Subject: driverless cart that follows floor tape and tows a shelf trolley

We supply material-flow equipment to machine builders, who fit it into the assembly lines they deliver. They want a small platform cart that follows magnetic floor tape, carries cartons and tows a shelf trolley between store and line. We expect to sell 200 a year. It competes with pushing by hand, so it has to be a cheap product.

Cartons and trolley together weigh up to 140 kg. The cart runs at 20 m/min, and at 4 m/min where the route is marked slow. Its deck takes ten cartons of 335 x 265 x 108 mm in two layers, and is at most 450 mm high. The trolley's towing lug is 120 mm wide, with a cross hole for an M10 bolt 170 mm above the floor. It can jerk with 300 N.

Routes are indoors and dry, with 3% slopes, 5 mm steps, 10 mm gaps, aisles of 1.2 m and U-turns of 1 m radius with the trolley on. The tape is 50 mm wide and 1 mm thick. One charge lasts an eight-hour shift; the sites have 12 V chargers.

Without its coupling the cart is at most 1700 mm long and 900 mm wide, and weighs no more than 80 kg empty.

It must stop short of people, and of anything 80 mm or taller in its path, fully loaded at full speed, on slopes too. When it is out of service, one person must be able to push it aside without tools. Line builders will alter the cart themselves with hand tools, and want to exchange a faulty drive without taking the cart apart.

Your shop works sheet, bar, tube, wood and plastics, and welds and paints. Foundries, forges, moulders, gear cutters, printing bureaus and electronics firms supply the rest.

## Design

**What 200 kg on castors asks**

I allow 61 kg for the cart, so with 140 kg of payload about 201 kg moves. Taking 3% rolling resistance, the level asks 201 x 9.81 x 0.03 = 59 N. A 3% slope adds as much again: 118 N.

A 12 V planetary gear motor gives 1.5 N m at 160 rpm. A 13:32 chain makes that 65 rpm, which on 100 mm wheels is 20.4 m/min. The torque becomes 3.7 N m, say 3.5 after losses, or 70 N at the treads. Twice that, 140 N, is available for short spells. The level is continuous duty; a slope is not.

**A frame the customer can alter**

A welded frame would be stiff and cheap, but the line builder couldn't change it with a spanner. I use steel pipes of 42, 32 and 28 mm with 1 mm walls, held in pressed half-shells by M6 screws. The most loaded pipe is the upper side rail. Two cross bars each bring it 229 N from the deck's 1375 N, at its third points: 229 x 333 / 553 mm3 = 138 MPa, with the ends reckoned as free. S235 allows that.

There are 56 shells in a cart, 11,200 a year, so these are worth press tools. Nearly all other sheet-metal parts are laser-cut, and bent where needed. The deck is 8 mm plywood, 1044 x 732 mm: three cartons long and two wide, so six to a layer.

The drive is a unit of its own, 342 mm wide. It slides in from the front between the inner lower rails, and its tail rests on two cross pipes. Six M8 screws and two hangers hold it. Slotted brackets take up the tolerance of a hand-built frame.

**Steering along the tape**

One steered wheel would be simplest, but it would run on the tape all day. Two wheels at 105 mm from the middle leave 65 mm between tyre and tape. On a 1 m bend their paths differ by 210 mm in 1000, or 21%, so a solid axle would scrub; a bevel differential joins them. Two motors steering by speed difference would save the differential, but then a slipping wheel would also turn the cart.

The rear castors are locked, 856 mm behind the steering axis. A 1 m bend therefore needs asin(0.856) = 59 degrees of steering; I give 90 each way. A sensor fixed to the body 112 mm ahead would then lie about 97 mm off the tape, beyond the end of a 170 mm case. So the sensor turns with the wheels.

Turning on the spot drags the tyres by about a quarter of their width: 280 N x 0.6 x 7.5 mm = 1.3 N m. A worm motor of 1.8 N m through 24:72 teeth gives 5.4 N m, and holds its angle without current. The spindle runs in two 6004 bearings, 22 mm between centres. A 140 N pull at the floor, 158 mm below them, loads each with about 1 kN, against a static rating near 5 kN.

**Keeping the drive wheels down**

Where a 5 mm step down meets the crest of a slope, the drive wheels, 213 mm ahead of the front castors, lose 5 + 6.4 = 11.4 mm of floor. Rigid wheels would hang in the air. Mine sit on a swing arm that drops 12 mm and rises 21.

Two springs of 152 N act 255 mm from the hinge, the wheels 360 mm: 304 x 255 / 360 = 215 N. The weight of arm and bogie brings this to about 280 N. Pulling lifts the arm by hinge height over length, 115 / 360 = 0.32 of the pull, so a long, low arm pays. At 140 N, 235 N stays on the tyres, which hold 141 N at a friction of 0.6. The axle also rocks 5 degrees each way, because with one wheel lifted, an open differential leaves the other no pull either.

For pushing by hand, a lever turns a cam under the arm, 12 degrees past centre, and holds the tyres about 20 mm up.

**Standing still before it touches**

A spring-applied brake on the motor gives 133 N at the treads. The pieces add up to nearer 70 kg than my 61, so I stop 210 kg. On the level that is 0.63 m/s2, and 88 mm from 0.333 m/s. With 130 ms of reaction it becomes about 131 mm. Down 3%, with the brake worn to 120 N, it is about 245 mm.

A bumper alone would need that as travel. Mine has 12 mm, enough from 4 m/min on the level only: 5 mm in 70 ms of reaction, without the scanner's 60, and 4 of braking. A safety scanner under the nose does the work at 20 m/min. It looks out 60 mm above the floor, 450 mm ahead of the bumper and 525 to each side. At the foot of a slope the floor rises 29 mm at the field's end; a step makes it 34, still below the beam. A second, longer-sighted scanner only slows the cart or stops it early.

Scanner, bumper and emergency button act through a safety relay, which opens the motor's contactor and the brake's coil.

**Coupling, current and cables**

The drawbar's yoke is 124 mm wide inside and takes the lug's M10 bolt 170 mm up. If one rear tie took the whole 300 N jerk, it would see 150 x 260 / 732 = 53 MPa. The bar swings 110 degrees each way; I estimate that the U-turn needs up to 100.

A 12 V 38 Ah lead battery is cheap and holds 456 Wh. A shift at half of 98 W takes 392. It stands in the unit's tail, under a hatch in the deck, with a fuse on its pole. Motor, brake and sensor leads go down the hollow spindle, with a loop above for lift and twist. A rubber grip at its foot keeps the slack off the turning differential.

**Putting it together**

The frame is built in a jig, with the clips slid on first. Bogie and arm are made up on the bench. The arm is pinned while it hangs on free springs; two long screws then draw it up. The panel comes wired, and its three looms plug in through a lid. To exchange the drive, lift its braked wheels with the lever, take out the battery, undo the six M8 screws and the hangers, slacken the brackets and pull the unit forward.

**Check against the brief**

- Payload of 140 kg at 20 and 4 m/min: met on the level if rolling resistance stays at 3%: about 62 N of 70 at 210 kg. The trolley's own castors decide that, and are to be tested.
- 3% slopes: to be tested, and short ones only. They ask about 124 N of 140, but at the crest the drive wheels hang 6 mm lower, on slacker springs, and grip for no more than that. Long slopes need a smaller load. To take 140 kg up them, the motor must be rated 1.5 x 124 / 70 = 2.7 N m and the lift springs be stronger; current and battery have to be worked out again.
- 5 mm steps: missed at 4 m/min. Lifting the front half takes about 5 J; the cart has 11.7 J at full speed and 0.5 at slow. No cheap change to the cart cures this: could the sites lay wedges at every step? On fast stretches too, the second scanner may slow or halt the cart just short of one. Steps at full speed and 10 mm gaps are to be tested.
- Deck: met, 404 of 450 mm high, twelve cartons in two layers.
- Length about 1520 of 1700 mm with the drawbar off, and width 796 of 900 mm, or 828 with the front castors turned outward: met. Mass about 70 of 80 kg: met, though over my allowance.
- Trolley lug: met. 300 N jerk: the rear ties hold it; hitch, clips and joints are to be tested. U-turn with trolley: to be tested; anything tighter can bring the bar against a rear post's joint.
- Tape: to be tested. Aisles: met on straights, where the field takes 1050 of 1200 mm; corners are to be tested. A 1 m bend between such walls: missed. From its centre the field reaches 1.93 m, past the outer wall at 1.6, and halts the cart, whose inner side cuts in to 0.15 m, past the inner wall at 0.4. The new scanner must narrow its field in bends; could the sites widen the aisles there?
- Shift on a 12 V charge: to be tested. The battery ends nearly flat, which shortens its life. Worn to 80%, it holds 365 Wh of the 392: missed. A larger one must be worked out, or can the sites charge in breaks?
- Stopping short: to be tested, loaded, with an 80 mm block. Lower things aren't seen. Beyond a crest the beam runs up to 89 mm above the floor at the field's end, so an 80 mm block may show only about 135 mm ahead of the bumper. That is hardly the stopping distance, and the block may be touched. The beam must therefore drop to 45 mm: beyond a crest with a step that makes 45 + 34 = 79 mm at the field's end, and 6 less at the 245 mm that a stop may take. So thin a margin has to be tested there, and the view past the nose castors checked. What steps in closer than the stopping distance is touched. The field looks straight ahead, so tight bends must be marked slow. The scanner is PL c, but ISO 3691-4 asks PL d for detecting people: a PL d one must replace it, and the stop circuit be worked out to match. It is dearer, and most are 80 mm tall or more: under a nose 87 mm up, one would strike the foot of a slope, so the nose must be rebuilt round it.
- Pushing aside: met, with about 62 N on the level and 124 up a slope, but the cart then has no brake. It could roll off down a slope, so a label at the lever must say to lower the wheels again before letting go: the brake's 133 N then stand against 62. If the brake has failed, a castor must be chocked.
- Altering by hand tools: met, with a hacksaw, a 4 mm key and a 10 mm spanner. Exchange of the drive: to be tested.
- Cheap at 200 a year: not costed. The price, with press tools for 11 shapes of shell, must be worked out before release.

I haven't put any of these changes into the model that follows. The scanner, its lower beam, the lever's label and the stronger motor and springs hold up its release, and so do the battery, the price and the buyer's answers on steps, bends and charging.

design.py (build123d, millimetres) builds the pieces and their assembly, and ends with product, the parts list, where each made piece names the folder of its shop programs. Its other words: bodies: what moves as one, the first standing still; joins: how the copies of a body hold; joints: a tree, each at 0 in the pose drawn; stops: copies that meet at the end of a range; couples: gears, screws, belts and cables; followers: pushed along until they touch; rolls: how it runs on the floor; springs: their two ends; cables: drawn only; order: each copy with the way it comes from, and how far; show: about six seconds of the product at work; along: threaded on before the wire is fixed; pushed: stays until it is moved on; carries: the load of its use; yearly: how many are made in a year; spec: the ratings, loads, sizes and flows of such a product; drives: what moves each axis; tools: tool points with their payload; unit: two parts of one bought reducer or screw. Part 1 of 5:

FILE: design.py
"""Tape-guided platform cart with a bolt-on drive unit. It drives toward -x; the origin is on the floor, under the steering axis."""

import contextlib
import functools
import math

from build123d import *


# ---- Pipe frame
POST, RAIL, BAR = 42, 32, 28  # the system's three pipes
PIPE_WALL = 1  # steel core
LENGTH, OUTER_Y, INNER_Y = 1000, 350, 243
RAIL_Z, TIE_Z, MID_Z, TOP_Z, HANDLE_Z, POST_FOOT = 169, 209, 299, 380, 672, 112
CROSS_X, CROSS_HALF, STUB_Y = (404, 537), 394, (182, 373)
BEARER_X = (333, 667)  # deck bearers
JOINT_T, BAND, SPLIT = 2, 28, 1  # sheet, width of the band, half the gap between a joint's pieces
DIMPLE, RAMP = 4, 6  # the flat that the bolt bears on, and its run-out
BOLT_OFF, SEAT_OFF = 7, 21  # bolt and pipe's end, from the through pipe's skin
SOCKET = {POST: 41, RAIL: 59, BAR: 59}  # socket's mouth, likewise
CLIP_T, CLIP_GAP, CLIP_TAIL = 2, 1, 10
EAR = {RAIL: 25, BAR: 22}  # a clip's bolt, from the pipe's axis
CROSS_Z = RAIL_Z - RAIL - 2 * CLIP_T
CAP_HEAD, POST_CAP_HEAD, CAP_DEEP, POST_OVER = 4, 7, 14, BAR / 2 + JOINT_T + 2
DECK_Z, DECK_T, DECK_OVER, DECK_NOTCH, DECK_CLIP_Y = TOP_Z + BAR / 2 + CLIP_T, 8, 22, 32, 200
HATCH_X, HATCH_Y, HATCH_R, HATCH_LAP, HATCH_PLAY, HATCH_GRIP = (130, 640), 160, 12, 8, 0.5, (90, 30)  # over battery and lid, under the cartons
SIDE_Y = OUTER_Y + BAR / 2 + CLIP_T
PLATE_X, PLATE_Z, PLATE_T, PLATE_BOLT_X = (97, 894), (290, 394), 3, (172, 819)
STRAP_W, STRAP_T, STRAP_LIP, STRAP_NIP = 40, 3, 17, 0.4  # the bolts draw the straps onto the rails by the nip, until sleeves stop them
SADDLE_SCREW, SADDLE_PILOT = 4.2, 3.2  # tapping screws pin the lower straps to the rails
CASTOR_X, CASTOR_Y, CASTOR_HOLES = (158, 801), (OUTER_Y + INNER_Y) / 2, (100, 45)
CASTOR = dict(d=125, w=32, h=150, trail=55, race=64, t=3, axle=10)
CARTON, CARTON_X, CARTON_GAP, TOP_CARTON = (335, 265, 108), (283, 644), 4, (450, 47, 21)

# ---- Hitch; the towed trolley is a load, and no part of the cart
HITCH_X, HITCH_T, HITCH_CLIP_Y = LENGTH + RAIL / 2 + CLIP_T, 3, 90  # the drive's 140 N, sideways at the pin, put 70 N on each clip
HITCH_EDGE, HITCH_EAR = 12, 40  # the plate round its bolts, and its two upper ears
PIN_X, HITCH_PIN, HITCH_SWING = 1174, 12, 110  # the bar swings until its middle meets a rear post's joint; a U-turn on a 1 m radius asks 100 degrees at most
TONGUE_T, TONGUE_W, TONGUE_TIP, TONGUE_RIM = 5, 150, 22, 18
SPACER_X, SLEEVE_D = -45, 12  # a bolted sleeve ties the tongues together, ahead of the bar's sweep
DRAWBAR, DRAWBAR_WALL, DRAWBAR_Z, DRAWBAR_END, DRAWBAR_NOSE = (40, 20), 1.5, 170, 1925, 22
YOKE_W, YOKE_H, YOKE_L, YOKE_T = 130, 32, 48, 3
REST_X, REST_D, REST_L = 1870, 8, 90  # the rod across the bar, ahead of its yoke
HITCH_ROOM, DRAWBAR_EYE, WEAR_RING = 1, 14, (13, 20, 2)  # the bar has this room to each of two narrow rings: it pitches 5 degrees each way, and a 3% ramp asks 2.1

# ---- Body of the drive unit
SKIN, UNIT_W = 1.5, 342
NEST = 0.5  # room on each side, where one painted sheet piece goes into another; the thin wall gives as the screws are tightened
BODY_Y = UNIT_W / 2 - SKIN - NEST  # outside of the sides, under the hood
IN_Y = BODY_Y - SKIN
NOSE_X, STEP_X, TAIL_X = -282, -167, 613
CHIN_Z, NOSE_Z, PANEL_Z, WAIST_Z, TAIL_Z = 87, 175, 240, 135, CROSS_Z + RAIL / 2
CHIN_X, ARCH_X, WAIST_X, TRAY_X, LEDGE = -179, -99, (20, 45), 205, 10
HOOD_Z, HOOD_TOP, HOOD_X, RIM = 216, 275, (0, 400), ((-166, 243), (-3, 274))
HOOD_SCREW_X, HOOD_SCREW_Z = (-139, 25, 360), 227
LID_X, LID_Y, LID_LAP, LID_SCREW_X = (60, 110, 396), (92, 156), 16, (150, 370)  # narrow between the hangers
PANEL_T, PANEL_X, PANEL_Y = 3, (STEP_X + LEDGE + 0.5, 45), UNIT_W / 2 - LEDGE - 1.5  # it lifts out between the hood's rims
ANGLE_X, ANGLE_L, ANGLE_W = sum(HOOD_SCREW_X[:2]) / 2, 196, 23  # the angles that it lies on
PANEL_SCREW_X, PANEL_SCREW_Y = (-147, -19), 153
SHELF_T, SHELF_X = 2, -180
APRON_Y, APRON_Z = (125, 90), 14  # the shelf's rear edge is bent down, ahead of sensor and tyres
GUARD, GUARD_Z, GUARD_T = ((-207, 114), (-155, 162)), 35, 3
NOSE_CASTOR = dict(d=50, w=18, h=73, trail=22, race=36, t=2, axle=6)  # 14 off the floor, to clear a 3% ramp; it only props the nose
NOSE_CASTOR_AT, ACCESS_D, CABLE_CLIP_AT = (-258, 140), 22, (-234, -156)
MOUNT_X, MOUNT_W, MOUNT_T, MOUNT_BOLT_Z, MOUNT_TOP = (158, 385, 520), 40, 3, 195, 212
MOUNT_SETTING, MOUNT_TOE = 3, 6.5  # each way in its slots; the foot passes the clip from above
MOUNT_Z = RAIL_Z - RAIL / 2 + CLIP_GAP + CLIP_T
HANGER_Y, HANGER_X, HANGER_SCREW_X = 115, (10, 100), 88
SCANNER_AT, SCANNER_D, SCANNER_H, ROOF_T, ROOF_Z = (-226, 52), 60, 52, 2, 229
SCANNER_LEAD = (-206, 7, 191)  # its lead comes out of the left side, and bends down into a grommet
SCANNER_BACK, SCANNER_SCREWS, ROOF_FOOT = SCANNER_AT[0] + SCANNER_D / 2, (30, 205), 24
LAMP_AT, LAMP_D, LAMP_L, LAMP_SCREWS, LAMP_FOOT, GASKET_T = (-55, 207), 58, 71, 40, (66, 60, 3), 3
VENT_AT, VENT, VENT_PITCH = (78, 223), (36, 2.5), 6
CHARGE_AT, CHARGE_D, CHARGE_DEEP, CHARGE_PCD = (305, 232), 22, 22, 9  # charging socket in the right wall of the electrics' bay, over rails and brackets and far from the lever
CHARGE_EAR, CHARGE_NOTCH = 46, 34  # the wall's ear that holds it, and the hood's notch

# ---- Bumper
BUMPER_X, BUMPER_BAR, BUMPER_L, BUMPER_Z, BUMPER_TRAVEL = -295, (8, 24), 294, 112, 12
END_CAP, END_SPIGOT, END_SCREW = 18, 8, (3, 8, 8)  # black caps on the bar's ends
ROD_Y, ROD_D, ROD_END = 100, 8, -115
DISC_X, DISC_D, DISC_T, GUIDE_X = -215, 42, 2, -122  # guides 160 apart: a knock on the bar's end takes 90 N at a friction of 0.3, and would jam only at 0.5
GUIDE_FOOT, GUIDE_ARM, GUIDE_LAP = (40, 120), 40, 18
BUSH_FLANGE, ROD_BUSH_L = 1, 5.5
BUMPER_SPRING = dict(wire=1.2, outer=13, active_coils=22, free_length=120, fitted_length=GUIDE_X - BUSH_FLANGE - DISC_X - DISC_T)  # 2 x 17 N
V3, V3_HOLES, V3_PLUNGER, V3_SETTING = (27.8, 15.9, 10.3), (22.2, 10.3), (6.3, 8.9), 2  # V3 microswitch, set in slots. The disc holds its plunger 0.65 past switching; a knock lets it out

# ---- Safety scanner, under the nose
SAFETY_AT, SAFETY_CASE, SAFETY_CORNERS = (-246, 0), (56, 160, 43), (40, 10)  # it hangs from the shelf, between the nose castors; radii in front and behind
SCAN_Z, SAFETY_WINDOW = 60, (20, 2)  # it looks out below nose and bumper; the window's height and wall
SAFETY_HOLES, SAFETY_GRIP = (17, 50), 33  # two screws from below, behind its optics
M12_X, M12_SOCKET, M12_PLUG, M12_HOLE = 10, (12, 12, 8), (14.5, 42), 20  # IEC 61076-2-101, A-coded: thread, height and engagement; the plug, which passes the shelf's hole

# ---- Chassis, swing arm and lift
FRAME_T, CHASSIS_Y, CHASSIS_END = 3, IN_Y - NEST, 175
BRIDGE_X, BRIDGE_Z, CHASSIS_SCREWS = (75, 135), 213, ((45, 175), (100, 175))
BRIDGE_RIB = (290, 18)  # both edges are bent up: the springs bow the bridge by 0.2
HINGE, SHAFT_D, LIFT_RANGE = (360, 115), 12, (-1.9, 3.4)  # 12 down and 21 up at the wheels. Far back and low, so that a pull takes only 0.32 of itself off them
HINGE_EYE, HINGE_FOOT, END_PLAY = 14, (330, 382), 0.4
ARM_Z, ARM_Y, ARM_X, ARM_RIM, HORN = 138, 75, (-44, 180), 165, (-135, 181)
ARM_LAP, ARM_SKIRT, ARM_WINDOWS = 35, 20, ((232, 0, 70), (318, 0, 70))
ARM_TOP = ARM_Z + FRAME_T
SPRING_AT, POST_D, STEM_D = (105, 48), 16, 10
STEM_SLOT, STEM_SLOT_AHEAD = (30, 12), 2.5  # the bridge's slots reach forward to where the posts point while the arm hangs on free springs
LIFT_SPRING = dict(wire=3, outer=30, active_coils=8, free_length=101, fitted_length=BRIDGE_Z - ARM_TOP)  # 2 x 152 N; with the bogie's weight, 280 N on the wheels, which pull 140 N at a friction of 0.6
CAM_AT, CAM_THROW, CAM_R, CAM_T, CAM_REST, LEVER_SWING = (-85, 152), 42, 12, 12, -10, 115
LEVER_Y, LEVER_T, LEVER_L, LEVER_STOP_R = 174, 4, 170, 28
LEVER_STOP_D, DRAG_D, DRAG_T, DRAG_SPRING = 10, 20, LEVER_Y - BODY_Y, 6.5  # a rubber spring, 8 long when free, presses friction washers on the lever with 215 N: 3.6 N m against flying back
BUNDLE_D, BUNDLE_AT, TIE_HOLES = 8, (110, 4), (88, (26, 72, 100, 135))  # under the bridge: the clip for the bogie's leads, and holes to tie the others

# ---- Steering
STEER, STEER_RANGE = -25, 90
MODULE, GEAR_TEETH, PINION_TEETH, GEAR_Z, GEAR_W, BACKLASH = 1.5, 72, 24, 116, 10, 0.25
CENTRES, POT_ANGLE, PINION_HUB, SET_SCREW_Z = MODULE * (GEAR_TEETH + PINION_TEETH) / 2, -50, (20, 17.5), 13.8
BEARING = (20, 42, 12)  # 6004
BEARING_SPACE, LIP_D, SHOULDER_D, BARREL_D = 10, 37, 26, 50
NECK_FLANGE, NECK_PCD = (74, 7), 62
SPINDLE_FLANGE, SPINDLE_PCD, SPINDLE_BORE = 56, 42, 13
GRIP_D, GRIP_L, GRIP_PCD = 13.5, 8, 6.5  # a rubber insert, squeezed in the spindle's foot, grips the leads and keeps their slack off the differential
MOTOR_LEAD_D, GUIDE_LEAD_D, GRIP_BEND_Z = 3, 3.5, 90  # the leads, and where they turn outward under it
DOG_R, DOG_D, DOG_STOP, LIMIT_ANGLE = 44, 6, 106.5, 96  # the dog trips a switch at 94 degrees, and meets a stop at 97
LIMIT, LIMIT_HOLES, LIMIT_ROLLER, LIMIT_SETTING = (19.8, 10.2, 6.4), 9.5, (6.3, 14.4), 3.2  # 20 x 10 microswitch, set in wide holes; the dog presses its roller in by 2.4
WORM_BOX, WORM_END, WORM_HOLES, WORM_SHAFT, POT_SHAFT = (58, 40, 33), 18, (48, 30), 8, 6

# ---- Bogie, in its own coordinates
WHEEL_D, WHEEL_W, RIM_D, WHEEL_Y = 100, 30, 80, 105
RIDGE_D, RIDGE_W = 84, 8  # keys the tyre
AXLE_Z, HUB_FACE, HUB_BACK, HALF_SHAFT, KEY = WHEEL_D / 2, 5, -17, 12, (4, 16)  # DIN 6885 key 4 x 4 x 16
FORK_Y, FORK_Z, FORK_X, FORK_SLOT = 40, 97.5, (-48, 39), 28
CRADLE_Z, ROCK_Z, ROCK_RANGE, ROCK_EYE = 103, 82, 5, 13  # the fork rocks in the cradle, so that both wheels bear alike
PIVOT, PIVOT_THREAD, PIVOT_HEAD, PIVOT_BUSH = (10, 10), (8, 13), (16, 7), (12, 7, 18)  # ISO 7379 shoulder screw; its bush's seat, length and flange
AXLE_FLANGE, AXLE_BARREL, AXLE_PCD, AXLE_SEAT_Y, AXLE_LIP = (74, 5), 54, 65, 33, (41, 2.4)
AXLE_BEARING, SHIM, AXLE_PLAY = (20, 47, 18), (20.1, 28, 0.5), 0.1  # 2204 bearings align themselves in the bent fork; DIN 988 shims, up to 1 a side, set the end play
CHAIN_PITCH, CHAIN_LINKS, SPROCKETS, CHAIN_Y, MOTOR_X = 6.35, 48, (32, 13), -57, 78.6  # 04C chain
ROLLER_D, MOTOR_D, MOTOR_L, MOTOR_BOSS, MOTOR_PCD, MOTOR_TAPPED = 3.3, 42, 108.5, 22, 35, 8
SLIDE_T, SLIDE_H, SLIDE_SCREW = 4, 68, 26  # the motor's plate slides on the cheek; its two screws lie above and below the chain
TENSION = (-1, 5)  # its travel: slack to close the chain, and take-up for 3% of stretch
BRAKE_L, MOTOR_OUTLET = 28, (14, 14, 10)  # the brake on the motor's rear end holds 6.6 N m at the axle, 133 N at the treads
COVER_R, COVER_DEEP, COVER_WALL, COVER_SCREWS, COVER_PORT = (40, 34), 32, 2, ((49, 43), (49, 57)), 8
SENSOR_X, SENSOR_CASE, SENSOR_Z, SENSOR_WALL, SENSOR_SCREW_Y = -112, (36, 170, 24), 16, 2, 79
REACH_T, REACH_X, REACH_W, REACH_SCREWS, REACH_LEAD = 3, -80, 60, (-41, 19), (SENSOR_X + 6, 62)
GUIDE_BOARD, GUIDE_HOLES, GUIDE_BOARD_Z, GUIDE_PLUG, BOARD_T = (30, 144), (9, 50), 25, 8, 1.6

# ---- Electrics in the tail
FLOOR_Z = TAIL_Z + SKIN
BULKHEAD_X, WALL_TOP = 396, HOOD_TOP - SKIN - 1  # the tray's front wall and a bulkhead close the bay
LANE_Z, PORT_Y, PORT_D = 200, (-100, 0, 110), 20  # the leads leave it through grommets that pass their plugs, and run forward under the chassis' bridge
LOOMS = {"Left loom": (-115, 10, 2, 4.2), "Breaker loom": (-72, 2, 1, 5.7), "Right loom": (118, 7, 2, 4.2)}  # the panel plugs into sockets in that wall: y, columns, rows and pitch of their crimp contacts
LOOM_Z, LOOM_BACK, LOOM_SHROUD, LOOM_GRIP, LOOM_EAR, LOOM_WALL, LOOM_PLAY = 232, 13, 11, 10, 2.5, 1.2, 0.15
BOARD_AT, BOARD, BOARD_HOLES, STANDOFF = (305, -45), (140, 120), (130, 110), 10
HEADERS = {"Supply": (24, 51), "Traction": (58, 22), "Steering": (58, -18), "Stop": (-42, 50), "Guide": (-60, 38), "Scanner": (-60, 22), "Keypad": (-60, 4), "Limits": (-60, -16),
           "Angle": (-60, -33), "Lamp": (-48, -50), "Panel": (-46, -12), "Brake": (-22, 53), "Charger": (-8, 42)}  # the control board's plugs
SUPPLY_PEG = (5.3, -5.6, 1.8)  # the peg that keys the supply's header, from its middle
CONTACTOR_AT, RELAY_AT, SOCKET_AT = (335, 55), (265, 85), (430, 140)
CONTACTOR_EARS, RELAY_EARS, SOCKET_HOLES, SOCKET_BODY = 62, 96, 19, (48, 35, 16)
WIRE_Y, WIRE_Z = (SOCKET_AT[1] + 8, SOCKET_AT[1] - 8), FLOOR_Z + SOCKET_BODY[2] / 2  # the socket's minus and plus
BATTERY, BATTERY_X, BATTERY_STRAP_X, BATTERY_STUD_Y = (165, 197, 170), 520, 540, 118
BATTERY_STRAP_W, BATTERY_PLAY, STRAP_TOE, PAD_T = 30, 2, 12, 4  # the pad is 6 thick, and is drawn squeezed
BATTERY_RIM, BATTERY_RIM_R = 25, 10  # the battery stands on this rim, round a window in the tray

# ---- Panel: place and hole of each control
CONTROLS = {"Stop button": (-125, 25, 16), "Start button": (-125, -11, 16), "Reset button": (-68, 14, 16), "Speed button": (-68, -23, 16),
            "Route selector": (-126, -126, 16), "Battery lamp": (-18, 132, 12), "Mode switch": (-20, 90, 12), "Sensor switch": (-21, 52, 12)}
ESTOP_AT, BREAKER_AT, TOGGLE_AT, KEYPAD_AT = (-122, -65), (-57, -81), ((0, -12), (0, -46)), (-108, 86)
KEYPAD_TAIL, TAIL_SLOT = (KEYPAD_AT[0], KEYPAD_AT[1] + 46.5), (24, 5)  # under the keypad's end, for its flat tail and 18 wide socket

CLEAR = {3: 3.4, 4: 4.5, 5: 5.5, 6: 6.6, 8: 9, 10: 11}  # clearance holes
PITCH = {2: 0.4, 3: 0.5, 4: 0.7, 5: 0.8, 6: 1, 8: 1.25, 10: 1.5, 12: 1, 16: 1, 22: 1.5, 50: 1.5}
CLINCH = {4: (5.4, 7.9, 2), 6: (8.7, 11, 4)}  # self-clinching nuts: hole, body, height
WELD_NUT = (14, 6.5, 10.5)  # DIN 929 M8: across flats, height, and the hole for its collar
SQUARE_NUT, CORNER_PILOT = (10, 5), 5  # DIN 928 M6 has no collar: the electrode's pin centres it on a pierced hole, which is tapped after welding
STANDOFF_D = 4.2
SIDES = (-1, 1)
X, Y, Z = Vector(1, 0, 0), Vector(0, 1, 0), Vector(0, 0, 1)
UP, DOWN = (Align.CENTER, Align.CENTER, Align.MIN), (Align.CENTER, Align.CENTER, Align.MAX)


# ======================================================================== Helpers
def at(point, z=Z, x=None):
    """A place with its z, and its x if that matters, turned these ways."""
    return Location(Plane(Vector(point), x_dir=x, z_dir=z))


def polar(radius, angle):
    return radius * math.cos(math.radians(angle)), radius * math.sin(math.radians(angle))


def circle_of(pcd):
    """Four screws on a pitch circle."""
    return [polar(pcd / 2, 45 + 90 * k) for k in range(4)]


def grid_of(centre, pitch):
    return [(centre[0] + i * pitch[0] / 2, centre[1] + j * pitch[1] / 2) for i in SIDES for j in SIDES]


def side_plane(y):
    """A plane at y, drawn in x and z; it looks toward -y."""
    return Plane.XZ.offset(-y)


def outline(plane, points):
    """A polygon; a third number rounds that corner."""
    with BuildSketch(plane) as sketch:
        with BuildLine():
            Polyline(*[p[:2] for p in points], close=True)
        make_face()
        for p in points:
            if len(p) > 2:
                fillet(sketch.vertices().sort_by_distance((p[0], p[1], 0))[0], p[2])
    return sketch.sketch


def bent(plane, points, t):
    """Section of a sheet whose face runs through the points, with its metal on the left. The bends' inside radius is t."""
    path = [Vector(*p) for p in points]
    ways = [(b - a).normalized() for a, b in zip(path, path[1:])]
    lefts = [Vector(-w.Y, w.X) for w in ways]
    face, back = [points[0]], [tuple(path[0] + lefts[0] * t)[:2]]
    for p, a, b, way in zip(path[1:], lefts, lefts[1:], ways[1:]):
        inside_left = way.dot(a) > 0
        face.append((p.X, p.Y, 2 * t if inside_left else t))
        back.append((*tuple(p + (a + b) * t / (1 + a.dot(b)))[:2], t if inside_left else 2 * t))
    return outline(plane, [*face, points[-1], tuple(path[-1] + lefts[-1] * t)[:2], *back[::-1]])


def discs(plane, holes):
    """Circles (u, v, diameter) on a plane."""
    with BuildSketch(plane) as sketch:
        for u, v, d in holes:
            with Locations((u, v)):
                Circle(d / 2)
    return sketch.sketch


def oval(plane, a, b):
    """Two circles (u, v, radius) and their tangents."""
    (p, r), (q, s) = [(Vector(c[0], c[1]), c[2]) for c in (a, b)]
    way = (q - p).normalized()
    lean = math.degrees(math.acos((r - s) / (q - p).length))
    left, right = way.rotate(Axis.Z, lean), way.rotate(Axis.Z, -lean)
    with BuildSketch(plane) as sketch:
        with BuildLine():
            ThreePointArc(p + left * r, p - way * r, p + right * r)
            Line(p + right * r, q + right * s)
            ThreePointArc(q + right * s, q + way * s, q + left * s)
            Line(q + left * s, p + left * r)
        make_face()
    return sketch.sketch


def chamfered(profile):
    """The points (r, z) of a turned profile; a third number chamfers that corner."""
    points = []
    for k, p in enumerate(profile):
        for q in (profile[k - 1], profile[(k + 1) % len(profile)]) if len(p) > 2 else ():
            share = p[2] / math.dist(p[:2], q[:2])
            points.append((p[0] + (q[0] - p[0]) * share, p[1] + (q[1] - p[1]) * share))
        if len(p) == 2:
            points.append(p)
    return points


def turned(profile):
    with BuildPart() as part:
        revolve(outline(Plane.XZ, chamfered(profile)), Axis.Z)
    return part.part


def ring(bore, outside, z0, z1):
    return turned([(bore / 2, z0), (outside / 2, z0), (outside / 2, z1), (bore / 2, z1)])


def tapped_end(d, z, way, deep):
    """Profile points of a tapped hole in the end at z, from its mouth to the drill's point; way leads into the piece."""
    core = (d - PITCH[d]) / 2
    floor = deep + 3 * PITCH[d]
    return [(d / 2, z), (d / 2, z + way * deep), (core, z + way * deep), (core, z + way * floor), (0, z + way * (floor + core * math.tan(math.radians(31))))]


# ======================================================================== Cart
def pipe(d, length):
    with BuildPart() as part:
        with BuildSketch():
            Circle(d / 2)
            Circle(d / 2 - PIPE_WALL, mode=Mode.SUBTRACT)
        extrude(amount=length)
    return part.part


SEAT, BAR_SEAT = POST / 2 + SEAT_OFF, BAR / 2 + SEAT_OFF
PIPES = {"Front post": (POST, TOP_Z + POST_OVER - RAIL_Z - SEAT), "Second post": (POST, TOP_Z - BAR_SEAT - RAIL_Z - SEAT),
         "Rear post": (POST, HANDLE_Z + POST_OVER - POST_FOOT), "Stub": (POST, STUB_Y[1] - STUB_Y[0]),
         "Lower rail": (RAIL, LENGTH - 2 * SEAT), "Rear tie": (RAIL, 2 * (OUTER_Y - SEAT)), "Cross pipe": (RAIL, 2 * CROSS_HALF),
         "Side rail": (BAR, LENGTH - 2 * SEAT), "Cross bar": (BAR, 2 * (OUTER_Y - SEAT)), "Front bar": (BAR, 2 * (INNER_Y - SEAT))}
RAIL_PILOTS = [x + s * CASTOR_HOLES[0] / 2 - SEAT for x in CASTOR_X for s in SIDES]


def make_front_post():
    return pipe(*PIPES["Front post"])


def make_second_post():
    return pipe(*PIPES["Second post"])


def make_rear_post():
    return pipe(*PIPES["Rear post"])


def make_stub():
    return pipe(*PIPES["Stub"])


def make_lower_rail():
    with BuildPart() as rail:
        add(pipe(*PIPES["Lower rail"]))
        extrude(discs(Plane.YZ, [(0, z, SADDLE_PILOT) for z in RAIL_PILOTS]), amount=RAIL, mode=Mode.SUBTRACT)
    return rail.part


def make_rear_tie():
    return pipe(*PIPES["Rear tie"])


def make_cross_pipe():
    return pipe(*PIPES["Cross pipe"])


def make_side_rail():
    return pipe(*PIPES["Side rail"])


def make_cross_bar():
    return pipe(*PIPES["Cross bar"])


def make_front_bar():
    return pipe(*PIPES["Front bar"])


def bolt_seat(d):
    """How far from a branch's axis its bolt's head and nut bear."""
    return d / 2 - DIMPLE + JOINT_T


@functools.cache
def joint_form(through, branches, grow, outer=False):
    """The shape that a joint's pieces are pressed over: the through pipe along z, sockets along x and y. grow gives the sheet's outside."""
    r = through / 2
    with BuildPart() as form:
        for k, d in enumerate(branches):
            flat, ramp = d / 2 - DIMPLE + grow, r + SEAT_OFF - 0.1 - RAMP - grow * math.tan(math.atan2(DIMPLE, RAMP) / 2)
            end = r + SOCKET[d] + 12
            with BuildPart(mode=Mode.PRIVATE) as socket:
                neck = [(0, d / 2 + grow)] if d <= through else [(0, r - 3 + grow), (r - grow * 0.3, d / 2 + grow)]
                revolve(outline(Plane.XZ, [(0, 0), *neck, (end, d / 2 + grow), (end, 0)]), Axis.X)
                for s in SIDES:  # flats for the bolt; their ramps stop the pipe
                    extrude(outline(Plane.XY, [(0, s * flat), (ramp, s * flat), (ramp + 2 * RAMP, s * (flat + 2 * DIMPLE)), (0, s * (flat + 2 * DIMPLE))]), amount=d, both=True, mode=Mode.SUBTRACT)
            add(socket.part, rotation=(0, 0, 90 * k))
        with BuildSketch():
            if outer:  # an outer corner opens toward its pull
                SlotCenterPoint(polar(r, 45), polar(2 * r, 45), through + 2 * grow)
            else:
                Circle(r + grow)
        extrude(amount=POST, both=True)
    return form.part


def tee_outline(through, d):
    r, wide = through / 2, d / 2 + JOINT_T + 1
    half = [(-r - 5, BAND / 2), (r * 0.3, BAND / 2), (r, wide), (r + SOCKET[d], wide)]
    return [*half, *[(x, -z) for x, z in half[::-1]]]


def tee_half(through, d):
    """One of the two like halves of a tee joint."""
    with BuildPart() as half:
        add(joint_form(through, (d,), JOINT_T))
        add(joint_form(through, (d,), 0), mode=Mode.SUBTRACT)
        extrude(outline(side_plane(SPLIT), tee_outline(through, d)), amount=POST, dir=Y, mode=Mode.INTERSECT)
        extrude(discs(Plane.XZ, [(through / 2 + BOLT_OFF, 0, CLEAR[6])]), amount=POST, both=True, mode=Mode.SUBTRACT)
    return half.part


def corner_piece(first, second, outer):
    """The outer or the inner piece of a corner joint on a 42 pipe. The inner one is tapped through its weld nuts."""
    x, y, bolt = POST / 2 + SOCKET[first], POST / 2 + SOCKET[second], POST / 2 + BOLT_OFF
    with BuildPart() as piece:
        add(joint_form(POST, (first, second), JOINT_T, outer))
        add(joint_form(POST, (first, second), 0, outer), mode=Mode.SUBTRACT)
        plan = [(-POST, -POST), (x, -POST), (x, -SPLIT), (-SPLIT, -SPLIT), (-SPLIT, y), (-POST, y)] if outer else [(SPLIT, SPLIT), (x, SPLIT), (x, y), (SPLIT, y)]
        extrude(outline(Plane.XY, plan), amount=POST, both=True, mode=Mode.INTERSECT)
        band, flare, over = (14, 24, 3) if outer else (3, 10, 1.5)
        w1, w2 = [d / 2 + over for d in (first, second)]
        rim = [(-2 * POST, w2), (-flare, w2), (-band, BAND / 2), (band, BAND / 2), (flare, w1), (2 * POST, w1)]
        extrude(outline(Plane((0, 0, 0), X - Y, -X - Y), [*rim, *[(u, -z) for u, z in rim[::-1]]]), amount=3 * POST, both=True, mode=Mode.INTERSECT)
        with Locations(at((bolt, 0, 0), Y), at((0, bolt, 0), X)):
            Cylinder((CLEAR[6] if outer else 6) / 2, POST, mode=Mode.SUBTRACT)
    return piece.part


TEE_SIZES = {"Tee half 42x28": (POST, BAR), "Tee half 42x32": (POST, RAIL), "Tee half 28x42": (BAR, POST), "Tee half 32x32": (RAIL, RAIL), "Tee half 28x28": (BAR, BAR)}
CORNER_SIZES = {"28x28": (BAR, BAR), "32x32": (RAIL, RAIL), "42x32": (POST, RAIL)}


def make_tee_half_42x28():
    return tee_half(POST, BAR)


def make_tee_half_42x32():
    return tee_half(POST, RAIL)


def make_tee_half_28x42():
    return tee_half(BAR, POST)


def make_tee_half_32x32():
    return tee_half(RAIL, RAIL)


def make_tee_half_28x28():
    return tee_half(BAR, BAR)


def make_outer_corner_28x28():
    return corner_piece(BAR, BAR, True)


def make_inner_corner_28x28():
    return corner_piece(BAR, BAR, False)


def make_outer_corner_32x32():
    return corner_piece(RAIL, RAIL, True)


def make_inner_corner_32x32():
    return corner_piece(RAIL, RAIL, False)


def make_outer_corner_42x32():
    return corner_piece(POST, RAIL, True)


def make_inner_corner_42x32():
    return corner_piece(POST, RAIL, False)


def pipe_clip(d):
    """A loop round a pipe along y. Its straight ear lies underneath and points to +x; the bolt draws the other ear down on it."""
    t, r, flat = CLIP_T, d / 2, CLIP_T + 0.2
    reach = r + 2 * t  # between the centres of the loop and of the reverse bend
    gap = math.degrees(math.acos((r - CLIP_GAP - 2 * t) / math.hypot(reach, flat)) + math.atan2(flat, reach))  # the angle that the loop leaves open
    out, down = Vector(*polar(1, gap - 90)), Vector(*polar(1, gap - 180))
    knee, tip = out * reach + down * flat, EAR[d] + CLIP_TAIL
    with BuildPart() as clip:
        with BuildSketch(Plane.XZ):
            with BuildLine():
                for loop, back in ((r, 2 * t), (r + t, t)):
                    Line((tip, -loop), (0, -loop))
                    ThreePointArc((0, -loop), (0, loop), out * loop)
                    Line(out * loop, knee - out * back)
                    ThreePointArc(knee - out * back, knee - (out + Y).normalized() * back, knee - Y * back)
                    Line(knee - Y * back, (tip, knee.Y - back))
                Line((tip, -r), (tip, -r - t))
                Line((tip, knee.Y - t), (tip, knee.Y - 2 * t))
            make_face()
        extrude(amount=BAND / 2, both=True)
        with Locations((EAR[d], 0, -r)):
            Cylinder(CLEAR[6] / 2, 6 * t, mode=Mode.SUBTRACT)
    return clip.part


def make_clip_32():
    return pipe_clip(RAIL)


def make_clip_28():
    return pipe_clip(BAR)


def make_castor_strap():
    """Lies across two rails along x; its lips keep them from spreading."""
    r, half = RAIL / 2, (OUTER_Y - INNER_Y) / 2
    corner = half + r * math.tan(math.radians(22.5))
    lip = polar(STRAP_LIP, -45)
    with BuildPart() as strap:
        extrude(bent(Plane.YZ, [(-corner - lip[0], r + lip[1]), (-corner, r), (corner, r), (corner + lip[0], r + lip[1])], STRAP_T), amount=STRAP_W / 2, both=True)
        extrude(discs(Plane.XY, [(0, s * CASTOR_HOLES[1] / 2, CLEAR[8]) for s in SIDES]), amount=RAIL, mode=Mode.SUBTRACT)
    return strap.part


def make_castor_saddle():
    """The strap under the rails."""
    with BuildPart() as saddle:
        add(make_castor_strap())
        extrude(discs(Plane.XY, [(0, y - CASTOR_Y, CLEAR[4]) for y in (INNER_Y, OUTER_Y)]), amount=RAIL, mode=Mode.SUBTRACT)
    return saddle.part


DECK_BARS = [(0, 1), *[(x, 1) for x in BEARER_X], (LENGTH, -1)]  # x of each bar under the deck, and the way its clips' ears point
DECK_SCREWS = [(x + way * EAR[BAR], s * DECK_CLIP_Y) for x, way in DECK_BARS for s in SIDES]
DECK_NOTCH_R, COUNTERSINK = 6, {4: 8.96, 5: 11.2, 6: 13.44}
DECK_HALF = [(-DECK_OVER, OUTER_Y - DECK_NOTCH, 2), (DECK_NOTCH, OUTER_Y - DECK_NOTCH, DECK_NOTCH_R), (DECK_NOTCH, SIDE_Y, 2), (LENGTH - DECK_NOTCH, SIDE_Y, 2),
             (LENGTH - DECK_NOTCH, OUTER_Y - DECK_NOTCH, DECK_NOTCH_R), (LENGTH + DECK_OVER, OUTER_Y - DECK_NOTCH, 2)]


def both_halves(plane, half):
    return outline(plane, [*half, *[(x, -y, r) for x, y, r in half[::-1]]])


def hatch_outline(grow, z=0):
    with BuildSketch(Plane.XY.offset(z)) as sketch:
        with Locations((sum(HATCH_X) / 2, 0)):
            RectangleRounded(HATCH_X[1] - HATCH_X[0] + 2 * grow, 2 * (HATCH_Y + grow), HATCH_R + grow)
    return sketch.sketch


def hatch_grip():
    with BuildSketch() as sketch:
        with Locations((HATCH_X[1] - 2 * HATCH_GRIP[1], 0)):
            SlotOverall(*HATCH_GRIP, rotation=90)
    return sketch.sketch


def make_hatch():
    """Lies flush in the deck's rebate."""
    with BuildPart() as hatch:
        extrude(hatch_outline(-HATCH_PLAY), amount=DECK_T)
        extrude(hatch_outline(HATCH_LAP - HATCH_PLAY, DECK_T / 2), amount=DECK_T / 2)
        extrude(hatch_grip(), amount=DECK_T, mode=Mode.SUBTRACT)
    return hatch.part


def make_deck():
    with BuildPart() as deck:
        extrude(both_halves(Plane.XY, DECK_HALF), amount=DECK_T, dir=Z)
        extrude(hatch_outline(0), amount=DECK_T, mode=Mode.SUBTRACT)
        extrude(hatch_outline(HATCH_LAP, DECK_T / 2), amount=DECK_T, mode=Mode.SUBTRACT)
        with Locations(*[(x, y, DECK_T) for x, y in DECK_SCREWS]):
            CounterSinkHole(CLEAR[6] / 2, COUNTERSINK[6] / 2, counter_sink_angle=90)
    return deck.part


PLATE_BOLTS = [(x, z) for x in PLATE_BOLT_X for z in (TOP_Z - EAR[BAR], MID_Z + EAR[BAR])]


def make_side_plate():
    with BuildPart() as plate:
        extrude(outline(Plane.XZ, [(x, z, 2) for x, z in zip((*PLATE_X, *PLATE_X[::-1]), (PLATE_Z[0], *PLATE_Z, PLATE_Z[1]))]), amount=PLATE_T / 2, both=True)
        extrude(discs(Plane.XZ, [(x, z, CLEAR[6]) for x, z in PLATE_BOLTS]), amount=PLATE_T, both=True, mode=Mode.SUBTRACT)
    return plate.part


HITCH_BOLTS = [(s * HITCH_CLIP_Y, z) for z in (RAIL_Z - EAR[RAIL], TIE_Z + EAR[RAIL]) for s in SIDES]
RING_Z = (DRAWBAR_Z - DRAWBAR[1] / 2 - HITCH_ROOM - WEAR_RING[2], DRAWBAR_Z + DRAWBAR[1] / 2 + HITCH_ROOM)
TONGUE_Z = (RING_Z[0] - TONGUE_T, RING_Z[1] + WEAR_RING[2])


def make_hitch_plate():
    w, low, high = HITCH_CLIP_Y + HITCH_EDGE, RAIL_Z - EAR[RAIL] - HITCH_EDGE, TIE_Z + EAR[RAIL] + HITCH_EDGE
    half = [(w, low, 8), (w, high, 8), (w - HITCH_EAR, high, 8), (w - HITCH_EAR, TONGUE_Z[1] + TONGUE_T + HITCH_EDGE, 12)]
    with BuildPart() as plate:
        extrude(outline(Plane.YZ, [*half, *[(-y, z, r) for y, z, r in half[::-1]]]), amount=HITCH_T, dir=X)
        extrude(discs(Plane.YZ, [(y, z, CLEAR[6]) for y, z in HITCH_BOLTS]), amount=HITCH_T, mode=Mode.SUBTRACT)
    return plate.part


def make_hitch_tongue():
    """An A-frame, drawn round the pin."""
    root, w, tip = HITCH_X + HITCH_T - PIN_X, TONGUE_W / 2, TONGUE_TIP
    foot = root + TONGUE_RIM
    edge = lambda x: w + (tip - w) * (x - foot) / (tip - foot)
    with BuildPart() as tongue:
        extrude(outline(Plane.XY, [(root, -w), (foot, -w, 10), (tip, -tip, tip), (tip, tip, tip), (foot, w, 10), (root, w)]), amount=TONGUE_T, dir=Z)
        extrude(both_halves(Plane.XY, [(x, edge(x) - TONGUE_RIM, 8) for x in (root + TONGUE_RIM / 2, SPACER_X - TONGUE_RIM)]), amount=TONGUE_T, dir=Z, mode=Mode.SUBTRACT)
        extrude(discs(Plane.XY, [(0, 0, HITCH_PIN + 0.5), (SPACER_X, 0, CLEAR[8])]), amount=TONGUE_T, mode=Mode.SUBTRACT)
    return tongue.part


def make_drawbar():
    with BuildPart() as bar:
        with BuildSketch(Plane.YZ.offset(-DRAWBAR_NOSE)):
            RectangleRounded(*DRAWBAR, 2 * DRAWBAR_WALL)
            RectangleRounded(DRAWBAR[0] - 2 * DRAWBAR_WALL, DRAWBAR[1] - 2 * DRAWBAR_WALL, DRAWBAR_WALL, mode=Mode.SUBTRACT)
        extrude(amount=DRAWBAR_END - PIN_X + DRAWBAR_NOSE)
        Hole(DRAWBAR_EYE / 2)
    return bar.part


def make_drawbar_yoke():
    """The fork that pivots on the trolley."""
    w = YOKE_W / 2
    with BuildPart() as yoke:
        extrude(bent(Plane.XY, [(YOKE_L, w), (0, w), (0, -w), (YOKE_L, -w)], YOKE_T), amount=YOKE_H / 2, both=True)
        extrude(discs(Plane.XZ, [(YOKE_L - YOKE_H / 2, 0, CLEAR[10])]), amount=YOKE_W, both=True, mode=Mode.SUBTRACT)
    return yoke.part


def make_drawbar_rest():
    with BuildPart() as rest:
        Cylinder(REST_D / 2, REST_L)
    return rest.part


def make_mount_bracket():
    """From the unit's side, at y = 0, to a clip on the inner rail. Its slots take up the body's width and the clip's place."""
    bolt = INNER_Y - EAR[RAIL] - BODY_Y
    with BuildPart() as bracket:
        extrude(bent(Plane.YZ, [(0, MOUNT_TOP - MOUNT_Z), (0, 0), (bolt + MOUNT_TOE, 0)], MOUNT_T), amount=MOUNT_W / 2, both=True)
        with BuildSketch():
            SlotCenterPoint((0, bolt + MOUNT_TOE), (0, bolt - MOUNT_SETTING), CLEAR[6])
        extrude(amount=MOUNT_T, mode=Mode.SUBTRACT)
        with BuildSketch(Plane.XZ):
            with Locations((0, MOUNT_BOLT_Z - MOUNT_Z)):
                SlotCenterToCenter(2 * MOUNT_SETTING, CLEAR[8])
        extrude(amount=-MOUNT_T, mode=Mode.SUBTRACT)
    return bracket.part


HANGER_T = MID_Z - BAR / 2 - CLIP_T - HOOD_TOP


def make_hanger():
    with BuildPart() as hanger:
        with BuildSketch():
            with Locations((sum(HANGER_X) / 2, 0)):
                RectangleRounded(HANGER_X[1] - HANGER_X[0], BAND, 4)
        extrude(amount=HANGER_T)
        extrude(discs(Plane.XY, [(EAR[BAR], 0, 6), (HANGER_SCREW_X, 0, CLEAR[4])]), amount=HANGER_T, mode=Mode.SUBTRACT)
    return hanger.part


# ======================================================================== Body of the drive unit
LEVER_STOP = (CAM_AT[0] + LEVER_STOP_R, CAM_AT[1])


def body_side(lever):
    r = 2 * SKIN
    holes = [*[(x, MOUNT_BOLT_Z, WELD_NUT[2]) for x in MOUNT_X], *[(x, z, CLEAR[6]) for x, z in CHASSIS_SCREWS],
             *[(x, HOOD_SCREW_Z, CLEAR[4]) for x in HOOD_SCREW_X[:2]], (HOOD_SCREW_X[2], HOOD_SCREW_Z, CLINCH[4][0])]
    with BuildPart() as side:
        extrude(outline(Plane.XZ, [(NOSE_X, CHIN_Z, 1), (CHIN_X, CHIN_Z, r), (ARCH_X, WAIST_Z, r), (WAIST_X[0], WAIST_Z, r), (WAIST_X[1], TAIL_Z, r), (TAIL_X, TAIL_Z, r),
                                   (TAIL_X, PANEL_Z, r), (STEP_X, PANEL_Z, r), (STEP_X, NOSE_Z, SKIN), (NOSE_X, NOSE_Z, r)]), amount=SKIN / 2, both=True)
        if lever:
            with BuildSketch(Plane.XZ):
                with Locations(CHARGE_AT):
                    RectangleRounded(CHARGE_EAR, CHARGE_EAR, 6)
            extrude(amount=SKIN / 2, both=True)
            holes += [(*CAM_AT, SHAFT_D + 2), (*LEVER_STOP, CLEAR[6]), (*CHARGE_AT, CHARGE_D + 0.3)]
        extrude(discs(Plane.XZ, holes), amount=SKIN, both=True, mode=Mode.SUBTRACT)
    return side.part


def make_left_side():
    return body_side(False)


def make_right_side():
    return body_side(True)


ROOF_SCREWS = [(SCANNER_BACK + ROOF_FOOT - 9, SCANNER_AT[1] + s * 20) for s in SIDES]
LAMP_HOLES = [(LAMP_AT[0] + s * LAMP_SCREWS / 2, LAMP_AT[1]) for s in SIDES]
LEAD_HOLE = 12


def make_nose():
    with BuildPart() as nose:
        extrude(bent(Plane.XZ, [(STEP_X + LEDGE, PANEL_Z), (STEP_X, PANEL_Z), (STEP_X, NOSE_Z), (NOSE_X, NOSE_Z), (NOSE_X, CHIN_Z)], SKIN), amount=IN_Y, both=True)
        extrude(discs(Plane.YZ.offset(NOSE_X), [(s * ROD_Y, BUMPER_Z, ROD_D + 2) for s in SIDES]), amount=SKIN, mode=Mode.SUBTRACT)
        extrude(discs(Plane.XY.offset(NOSE_Z), [*[(NOSE_CASTOR_AT[0], s * NOSE_CASTOR_AT[1], ACCESS_D) for s in SIDES], *[(x, y, CLINCH[4][0]) for x, y in ROOF_SCREWS],
                                                (*SCANNER_LEAD[:2], LEAD_HOLE), (*CABLE_CLIP_AT, CLEAR[4])]), amount=-SKIN, mode=Mode.SUBTRACT)
        extrude(discs(Plane.YZ.offset(STEP_X), [(*LAMP_AT, LEAD_HOLE), *[(y, z, CLEAR[4]) for y, z in LAMP_HOLES]]), amount=SKIN, mode=Mode.SUBTRACT)
        with BuildSketch(Plane.YZ.offset(STEP_X)):
            with Locations(VENT_AT), GridLocations(0, VENT_PITCH, 1, 3):
                SlotOverall(*VENT)
        extrude(amount=SKIN, mode=Mode.SUBTRACT)
    return nose.part


SHELF_Z = CHIN_Z + SHELF_T
SWITCH_PLACES = [at((DISC_X - V3_PLUNGER[1], s * ROD_Y + V3_PLUNGER[0], SHELF_Z), Z, -Y) for s in SIDES]
SWITCH_SCREWS = [(place * Pos(s * V3_HOLES[0] / 2, -s * V3_HOLES[1] / 2)).position for place in SWITCH_PLACES for s in SIDES]
GUIDE_SCREWS = [(SHELF_X - GUIDE_FOOT[0] + 12, s * (GUIDE_FOOT[1] / 2 - 12)) for s in SIDES]
SAFETY_SCREWS = [(SAFETY_AT[0] + SAFETY_HOLES[0], SAFETY_AT[1] + s * SAFETY_HOLES[1]) for s in SIDES]
M12_AT, M12_Z = (SAFETY_AT[0] + M12_X, SAFETY_AT[1]), CHIN_Z + M12_SOCKET[1] - M12_SOCKET[2]


def make_shelf():
    """Its apron closes the gap between the wheel guards, and reaches below the guide sensor."""
    back, knee, (wide, narrow) = SHELF_X + SHELF_T, CHIN_Z - 4 * SHELF_T, APRON_Y
    with BuildPart() as shelf:
        with BuildSketch(Plane.XY.offset(CHIN_Z)):
            with Locations((NOSE_X + SKIN, 0)):
                Rectangle(SHELF_X - NOSE_X - SKIN, 2 * IN_Y, align=(Align.MIN, Align.CENTER))
            with Locations(*[(p.X, p.Y) for p in SWITCH_SCREWS]):
                SlotCenterToCenter(V3_SETTING, CLEAR[3], mode=Mode.SUBTRACT)
        extrude(amount=SHELF_T)
        extrude(bent(Plane.XZ, [(SHELF_X - SHELF_T, CHIN_Z), (back, CHIN_Z), (back, knee)], SHELF_T), amount=wide, both=True)
        extrude(outline(Plane.YZ.offset(back), [(-wide, knee), (-wide, GUARD_Z, 5), (-narrow, APRON_Z, 5), (narrow, APRON_Z, 5), (wide, GUARD_Z, 5), (wide, knee)]), amount=SHELF_T, dir=X)
        extrude(discs(Plane.XY.offset(CHIN_Z), [*[(NOSE_CASTOR_AT[0], s * NOSE_CASTOR_AT[1], CLEAR[10]) for s in SIDES], *[(x, y, CLEAR[4]) for x, y in GUIDE_SCREWS]]), amount=SHELF_T, mode=Mode.SUBTRACT)
        extrude(discs(Plane.XY.offset(CHIN_Z), [(*M12_AT, M12_HOLE), *[(x, y, CLINCH[4][0]) for x, y in SAFETY_SCREWS]]), amount=SHELF_T, mode=Mode.SUBTRACT)
    return shelf.part

def make_wheel_guard():
    """Sweeps what lies on the floor aside, ahead of the drive wheels."""
    length, high = math.dist(*GUARD), CHIN_Z - GUARD_Z
    with BuildPart() as guard:
        extrude(outline(Plane.XZ, [(0, 0, 3), (length, 0, 3), (length, high), (0, high)]), amount=GUARD_T / 2, both=True)
    return guard.part


STANDOFFS = grid_of(BOARD_AT, BOARD_HOLES)
GEAR_STUDS = [*[(CONTACTOR_AT[0] + s * CONTACTOR_EARS / 2, CONTACTOR_AT[1]) for s in SIDES], *[(RELAY_AT[0], RELAY_AT[1] + s * RELAY_EARS / 2) for s in SIDES],
              *[(SOCKET_AT[0], SOCKET_AT[1] + s * SOCKET_HOLES / 2) for s in SIDES]]
STRAP_STUDS = [(BATTERY_STRAP_X, s * BATTERY_STUD_Y) for s in SIDES]


def loom_face(name):
    """Width and height of a loom's plug."""
    _, columns, rows, pitch = LOOMS[name]
    return columns * pitch + LOOM_WALL, rows * pitch + LOOM_WALL


def make_tray():
    with BuildPart() as tray:
        extrude(bent(Plane.XZ, [(TRAY_X, WALL_TOP), (TRAY_X, TAIL_Z), (TAIL_X, TAIL_Z), (TAIL_X, PANEL_Z)], SKIN), amount=IN_Y, both=True)
        extrude(discs(Plane.XY.offset(TAIL_Z), [*[(x, y, STANDOFF_D) for x, y in STANDOFFS], *[(x, y, 4) for x, y in GEAR_STUDS], *[(x, y, 6) for x, y in STRAP_STUDS]]), amount=SKIN, mode=Mode.SUBTRACT)
        extrude(discs(Plane.YZ.offset(TRAY_X), [(y, LANE_Z, PORT_D) for y in PORT_Y]), amount=SKIN, mode=Mode.SUBTRACT)
        with BuildSketch(Plane.YZ.offset(TRAY_X)):
            for name, (y, *_) in LOOMS.items():
                wide, high = loom_face(name)
                with Locations((y, LOOM_Z)):
                    RectangleRounded(wide + 2 * (LOOM_EAR + LOOM_PLAY), high + 2 * LOOM_PLAY, 0.8)
        extrude(amount=SKIN, mode=Mode.SUBTRACT)
        with BuildSketch(Plane.XY.offset(TAIL_Z)):
            with Locations((BATTERY_X, 0)):
                RectangleRounded(BATTERY[0] - 2 * BATTERY_RIM, BATTERY[1] - 2 * BATTERY_RIM, BATTERY_RIM_R)
        extrude(amount=SKIN, mode=Mode.SUBTRACT)
    return tray.part


def make_bulkhead():
    """Parts the electrics from the battery, and stiffens the tray over the hinge."""
    with BuildPart() as wall:
        extrude(outline(Plane.YZ, [(-IN_Y, FLOOR_Z), (IN_Y, FLOOR_Z), (IN_Y, WALL_TOP, 2), (-IN_Y, WALL_TOP, 2)]), amount=SKIN, dir=X)
        extrude(discs(Plane.YZ, [(y, WIRE_Z, LEAD_HOLE) for y in WIRE_Y]), amount=SKIN, mode=Mode.SUBTRACT)
    return wall.part


LID_SCREWS = [(x, s * (LID_Y[1] - LID_LAP / 2)) for x in LID_SCREW_X for s in SIDES]


def lid_outline(plane, inset):
    front, shoulder, rear, narrow, wide = LID_X[0] + inset, LID_X[1] + inset, LID_X[2] - inset, LID_Y[0] - inset, LID_Y[1] - inset
    return both_halves(plane, [(front, narrow, 6), (shoulder, narrow, 6), (shoulder, wide, 6), (rear, wide, 6)])


def make_hood():
    """A roof over the tail. Its cheeks run forward beside the panel, under a sloping rim."""
    w, bend = UNIT_W / 2, 2 * SKIN
    front, rear = Vector(RIM[0][0], 0, RIM[0][1]), Vector(RIM[1][0], 0, RIM[1][1])
    slope = (rear - front).normalized()
    a, b = [p + Y.cross(slope) * bend for p in (front, rear)]  # where the rim's bend meets the cheek
    with BuildPart() as hood:
        extrude(bent(Plane.YZ.offset(HOOD_X[0]), [(w, HOOD_Z), (w, HOOD_TOP), (-w, HOOD_TOP), (-w, HOOD_Z)], SKIN), amount=HOOD_X[1] - HOOD_X[0], dir=X)
        for s in SIDES:
            extrude(outline(side_plane(s * w), [(STEP_X, HOOD_Z, 2), (HOOD_X[0], HOOD_Z), (HOOD_X[0], b.Z - 2), (b.X, b.Z - 2), (b.X, b.Z), (a.X, a.Z), (STEP_X, a.Z)]), amount=SKIN, dir=-Y * s)
            extrude(bent(Plane(front, Y, slope), [(s * w, -bend - 1), (s * w, 0), (s * (w - LEDGE), 0)][::s], SKIN), amount=(rear - front).length - 0.5, dir=slope)
        extrude(lid_outline(Plane.XY.offset(HOOD_TOP), LID_LAP), amount=SKIN, dir=-Z, mode=Mode.SUBTRACT)
        with BuildSketch(Plane.XY.offset(HOOD_TOP)):
            with Locations(*LID_SCREWS, *[(HANGER_SCREW_X, s * HANGER_Y) for s in SIDES]):
                Circle(CLINCH[4][0] / 2)
        extrude(amount=-SKIN, mode=Mode.SUBTRACT)
        extrude(discs(Plane.XZ, [(x, HOOD_SCREW_Z, CLEAR[4]) for x in HOOD_SCREW_X]), amount=UNIT_W, both=True, mode=Mode.SUBTRACT)
        with BuildSketch(side_plane(w)):  # it lifts off past the charging socket
            with Locations((CHARGE_AT[0], CHARGE_AT[1] - CHARGE_D / 2)):
                SlotCenterToCenter(CHARGE_D, CHARGE_NOTCH, rotation=90)
        extrude(amount=SKIN, mode=Mode.SUBTRACT)
    return hood.part


def make_lid():
    with BuildPart() as lid:
        extrude(lid_outline(Plane.XY, 0), amount=SKIN, dir=Z)
        with Locations(*LID_SCREWS):
            Hole(CLEAR[4] / 2)
    return lid.part


PANEL_SCREWS = [(x, s * PANEL_SCREW_Y) for s in SIDES for x in PANEL_SCREW_X]
ANGLE_TOP, ANGLE_HOLES = PANEL_Z - PANEL_T, [x - ANGLE_X for x in HOOD_SCREW_X[:2]]


def make_panel_angle():
    """Its back lies on y = 0, against the body's side; the hood's screws hold it. It has the holes for either side."""
    with BuildPart() as angle:
        extrude(bent(Plane.YZ, [(0, HOOD_Z), (0, ANGLE_TOP), (-ANGLE_W, ANGLE_TOP)], SKIN), amount=ANGLE_L / 2, both=True)
        extrude(discs(Plane.XZ, [(x, HOOD_SCREW_Z, CLINCH[4][0]) for x in ANGLE_HOLES]), amount=SKIN, mode=Mode.SUBTRACT)
        extrude(discs(Plane.XY.offset(ANGLE_TOP), [(s * (x - ANGLE_X), PANEL_SCREW_Y - IN_Y, CLINCH[4][0]) for s in SIDES for x in PANEL_SCREW_X]), amount=-SKIN, mode=Mode.SUBTRACT)
    return angle.part


def make_panel():
    holes = [*[(x, y, d + 0.2) for x, y, d in CONTROLS.values()], (*ESTOP_AT, 22.3), (*BREAKER_AT, 12.2), *[(x, y, 6.2) for x, y in TOGGLE_AT]]
    with BuildPart() as panel:
        extrude(both_halves(Plane.XY.offset(PANEL_Z), [(x, PANEL_Y, 2) for x in PANEL_X]), amount=PANEL_T, dir=-Z)
        extrude(discs(Plane.XY.offset(PANEL_Z), [*holes, *[(x, y, CLEAR[4]) for x, y in PANEL_SCREWS]]), amount=-PANEL_T, mode=Mode.SUBTRACT)
        with BuildSketch(Plane.XY.offset(PANEL_Z)):
            with Locations(KEYPAD_TAIL):
                SlotOverall(*TAIL_SLOT)
        extrude(amount=-PANEL_T, mode=Mode.SUBTRACT)
    return panel.part


def make_scanner_roof():
    front, back, top, w = SCANNER_AT[0] - SCANNER_D / 2 - 5, SCANNER_BACK, ROOF_Z + ROOF_T, SCANNER_D / 2 + 3
    with BuildPart() as roof:
        extrude(bent(Plane.XZ, [(back + ROOF_FOOT, NOSE_Z + ROOF_T), (back + ROOF_T, NOSE_Z + ROOF_T), (back + ROOF_T, top), (front, top)], ROOF_T), amount=w, both=True)
        fillet(roof.edges().filter_by(Axis.Z).group_by(Axis.X)[0], 8)
        extrude(discs(Plane.XY.offset(NOSE_Z), [(x, y - SCANNER_AT[1], CLEAR[4]) for x, y in ROOF_SCREWS]), amount=ROOF_T, mode=Mode.SUBTRACT)
        extrude(discs(Plane.YZ.offset(back), [(s * SCANNER_SCREWS[0] / 2, SCANNER_SCREWS[1], CLEAR[4]) for s in SIDES]), amount=ROOF_T, mode=Mode.SUBTRACT)
    return roof.part


def make_battery_stop():
    with BuildPart() as stop:
        extrude(outline(Plane.YZ, [(-60, 0), (60, 0), (60, 20, 5), (-60, 20, 5)]), amount=SHELF_T / 2, both=True)
    return stop.part


def make_battery_strap():
    w, foot, top = BATTERY[1] / 2 + BATTERY_PLAY, BATTERY_STUD_Y + STRAP_TOE, BATTERY[2] + PAD_T
    with BuildPart() as strap:
        extrude(bent(Plane.YZ, [(-foot, 0), (-w, 0), (-w, top), (w, top), (w, 0), (foot, 0)], SKIN), amount=BATTERY_STRAP_W / 2, both=True)
        extrude(discs(Plane.XY, [(0, y, CLEAR[6]) for _, y in STRAP_STUDS]), amount=SKIN, mode=Mode.SUBTRACT)
    return strap.part


# ======================================================================== Bumper
END_TAPPED = END_SCREW[2] + 2


def make_bumper_bar():
    with BuildPart() as bar:
        Box(BUMPER_BAR[0], BUMPER_L, BUMPER_BAR[1], align=(Align.MAX, Align.CENTER, Align.CENTER))
        with Locations(*[at((-BUMPER_BAR[0], s * ROD_Y, 0), -X) for s in SIDES]):
            CounterSinkHole(CLEAR[5] / 2, COUNTERSINK[5] / 2, counter_sink_angle=90)
        hole = turned([(0, 0), *tapped_end(END_SCREW[0], 0, -1, END_TAPPED)])
        with Locations(*[at((-BUMPER_BAR[0] / 2, s * BUMPER_L / 2, 0), Y * s) for s in SIDES]):
            add(hole, mode=Mode.SUBTRACT)
    return bar.part


STRIP_H, STRIP_DEEP, STRIP_WALL = 24, 15, 2.5


def strip_section(plane, inset, back=0):
    """A D, round toward -x, with its back on x = back."""
    r = STRIP_H / 2 - inset
    with BuildSketch(plane) as sketch:
        with Locations((STRIP_H / 2 - STRIP_DEEP, 0)):
            Circle(r)
            Rectangle(POST, POST, align=(Align.MIN, Align.CENTER), mode=Mode.SUBTRACT)
            Rectangle(STRIP_DEEP - STRIP_H / 2 - inset + back, 2 * r, align=(Align.MIN, Align.CENTER))
    return sketch.sketch


def make_bumper_strip():
    with BuildPart() as strip:
        for inset, mode in ((0, Mode.ADD), (STRIP_WALL, Mode.SUBTRACT)):
            extrude(strip_section(Plane.XZ, inset), amount=BUMPER_L / 2, both=True, mode=mode)
    return strip.part


def make_bumper_cap():
    """Stands on the end of bar and strip, at z = 0. A spigot in the strip's hollow keeps it from turning."""
    d, grip, _ = END_SCREW
    with BuildPart() as cap:
        extrude(strip_section(Plane.XY, 0, BUMPER_BAR[0]), amount=END_CAP)
        fillet(cap.edges().group_by(Axis.Z)[-1].sort_by(Axis.X)[:-1], 4)
        extrude(strip_section(Plane.XY, STRIP_WALL + 0.1), amount=-END_SPIGOT)
        chamfer(cap.edges().group_by(Axis.Z)[0], 0.3)
        with Locations((BUMPER_BAR[0] / 2, 0, END_CAP)):
            CounterBoreHole(CLEAR[d] / 2, d, END_CAP - grip)
    return cap.part


ROD_THREAD = (5, 10)
CIRCLIPS = {8: (7.6, 0.8, 0.9), 20: (19, 1.2, 1.3)}  # DIN 471: groove, thickness, groove's width
E_CLIP, E_CLIP_D = (10, 1.2, 1.25), 20  # DIN 6799, likewise; it goes onto a 12 shaft from the side
ROD_L = ROD_END - BUMPER_X
ROD_GROOVES = [x - BUMPER_X for x in (NOSE_X + ROD_BUSH_L - BUSH_FLANGE, DISC_X - CIRCLIPS[ROD_D][2])]
ROD_PROFILE = [(ROD_D / 2, 0, 0.4), (ROD_D / 2, ROD_L, 0.8), (0, ROD_L), *tapped_end(ROD_THREAD[0], 0, 1, ROD_THREAD[1])[::-1]]


def make_bumper_rod():
    """One circlip stops it at the front bush; the other carries the disc."""
    with BuildPart() as rod:
        add(turned(ROD_PROFILE))
        for z in ROD_GROOVES:
            add(ring(CIRCLIPS[ROD_D][0], POST, z, z + CIRCLIPS[ROD_D][2]), mode=Mode.SUBTRACT)
    return rod.part


def make_switch_disc():
    return ring(ROD_D + 0.3, DISC_D, 0, DISC_T)


def make_rod_guide():
    """Its foot lies between the discs; two arms reach back, outside the wheels' sweep, and carry the rear bushes."""
    back, root, top = GUIDE_X + SKIN, GUIDE_X - 6, BUMPER_Z + 12
    inner, outer, toe, lap = ROD_Y - GUIDE_ARM / 2, ROD_Y + GUIDE_ARM / 2, SHELF_X - GUIDE_FOOT[0], SHELF_X - GUIDE_LAP
    half = [(toe, GUIDE_FOOT[1] / 2, 4), (lap, GUIDE_FOOT[1] / 2, 4), (lap, outer, 4), (root, outer), (root, inner), (root - GUIDE_LAP, inner, 6), (SHELF_X + GUIDE_LAP, inner - GUIDE_ARM, 10)]
    with BuildPart() as guide:
        extrude(outline(Plane.XY.offset(SHELF_Z), [*half, *[(x, -y, *r) for x, y, *r in half[::-1]]]), amount=SKIN, dir=Z)
        for s in SIDES:
            extrude(bent(side_plane(s * ROD_Y), [(root, SHELF_Z), (back, SHELF_Z), (back, top)], SKIN), amount=GUIDE_ARM / 2, both=True)
        extrude(discs(Plane.YZ.offset(GUIDE_X), [(s * ROD_Y, BUMPER_Z, ROD_D + 2) for s in SIDES]), amount=SKIN, mode=Mode.SUBTRACT)
        extrude(discs(Plane.XY.offset(SHELF_Z), [(x, y, CLINCH[4][0]) for x, y in GUIDE_SCREWS]), amount=SKIN, mode=Mode.SUBTRACT)
    return guide.part


def coil(spring):
    return ring(spring["outer"] - 2 * spring["wire"], spring["outer"], 0, spring["fitted_length"])


def make_bumper_spring():
    return coil(BUMPER_SPRING)
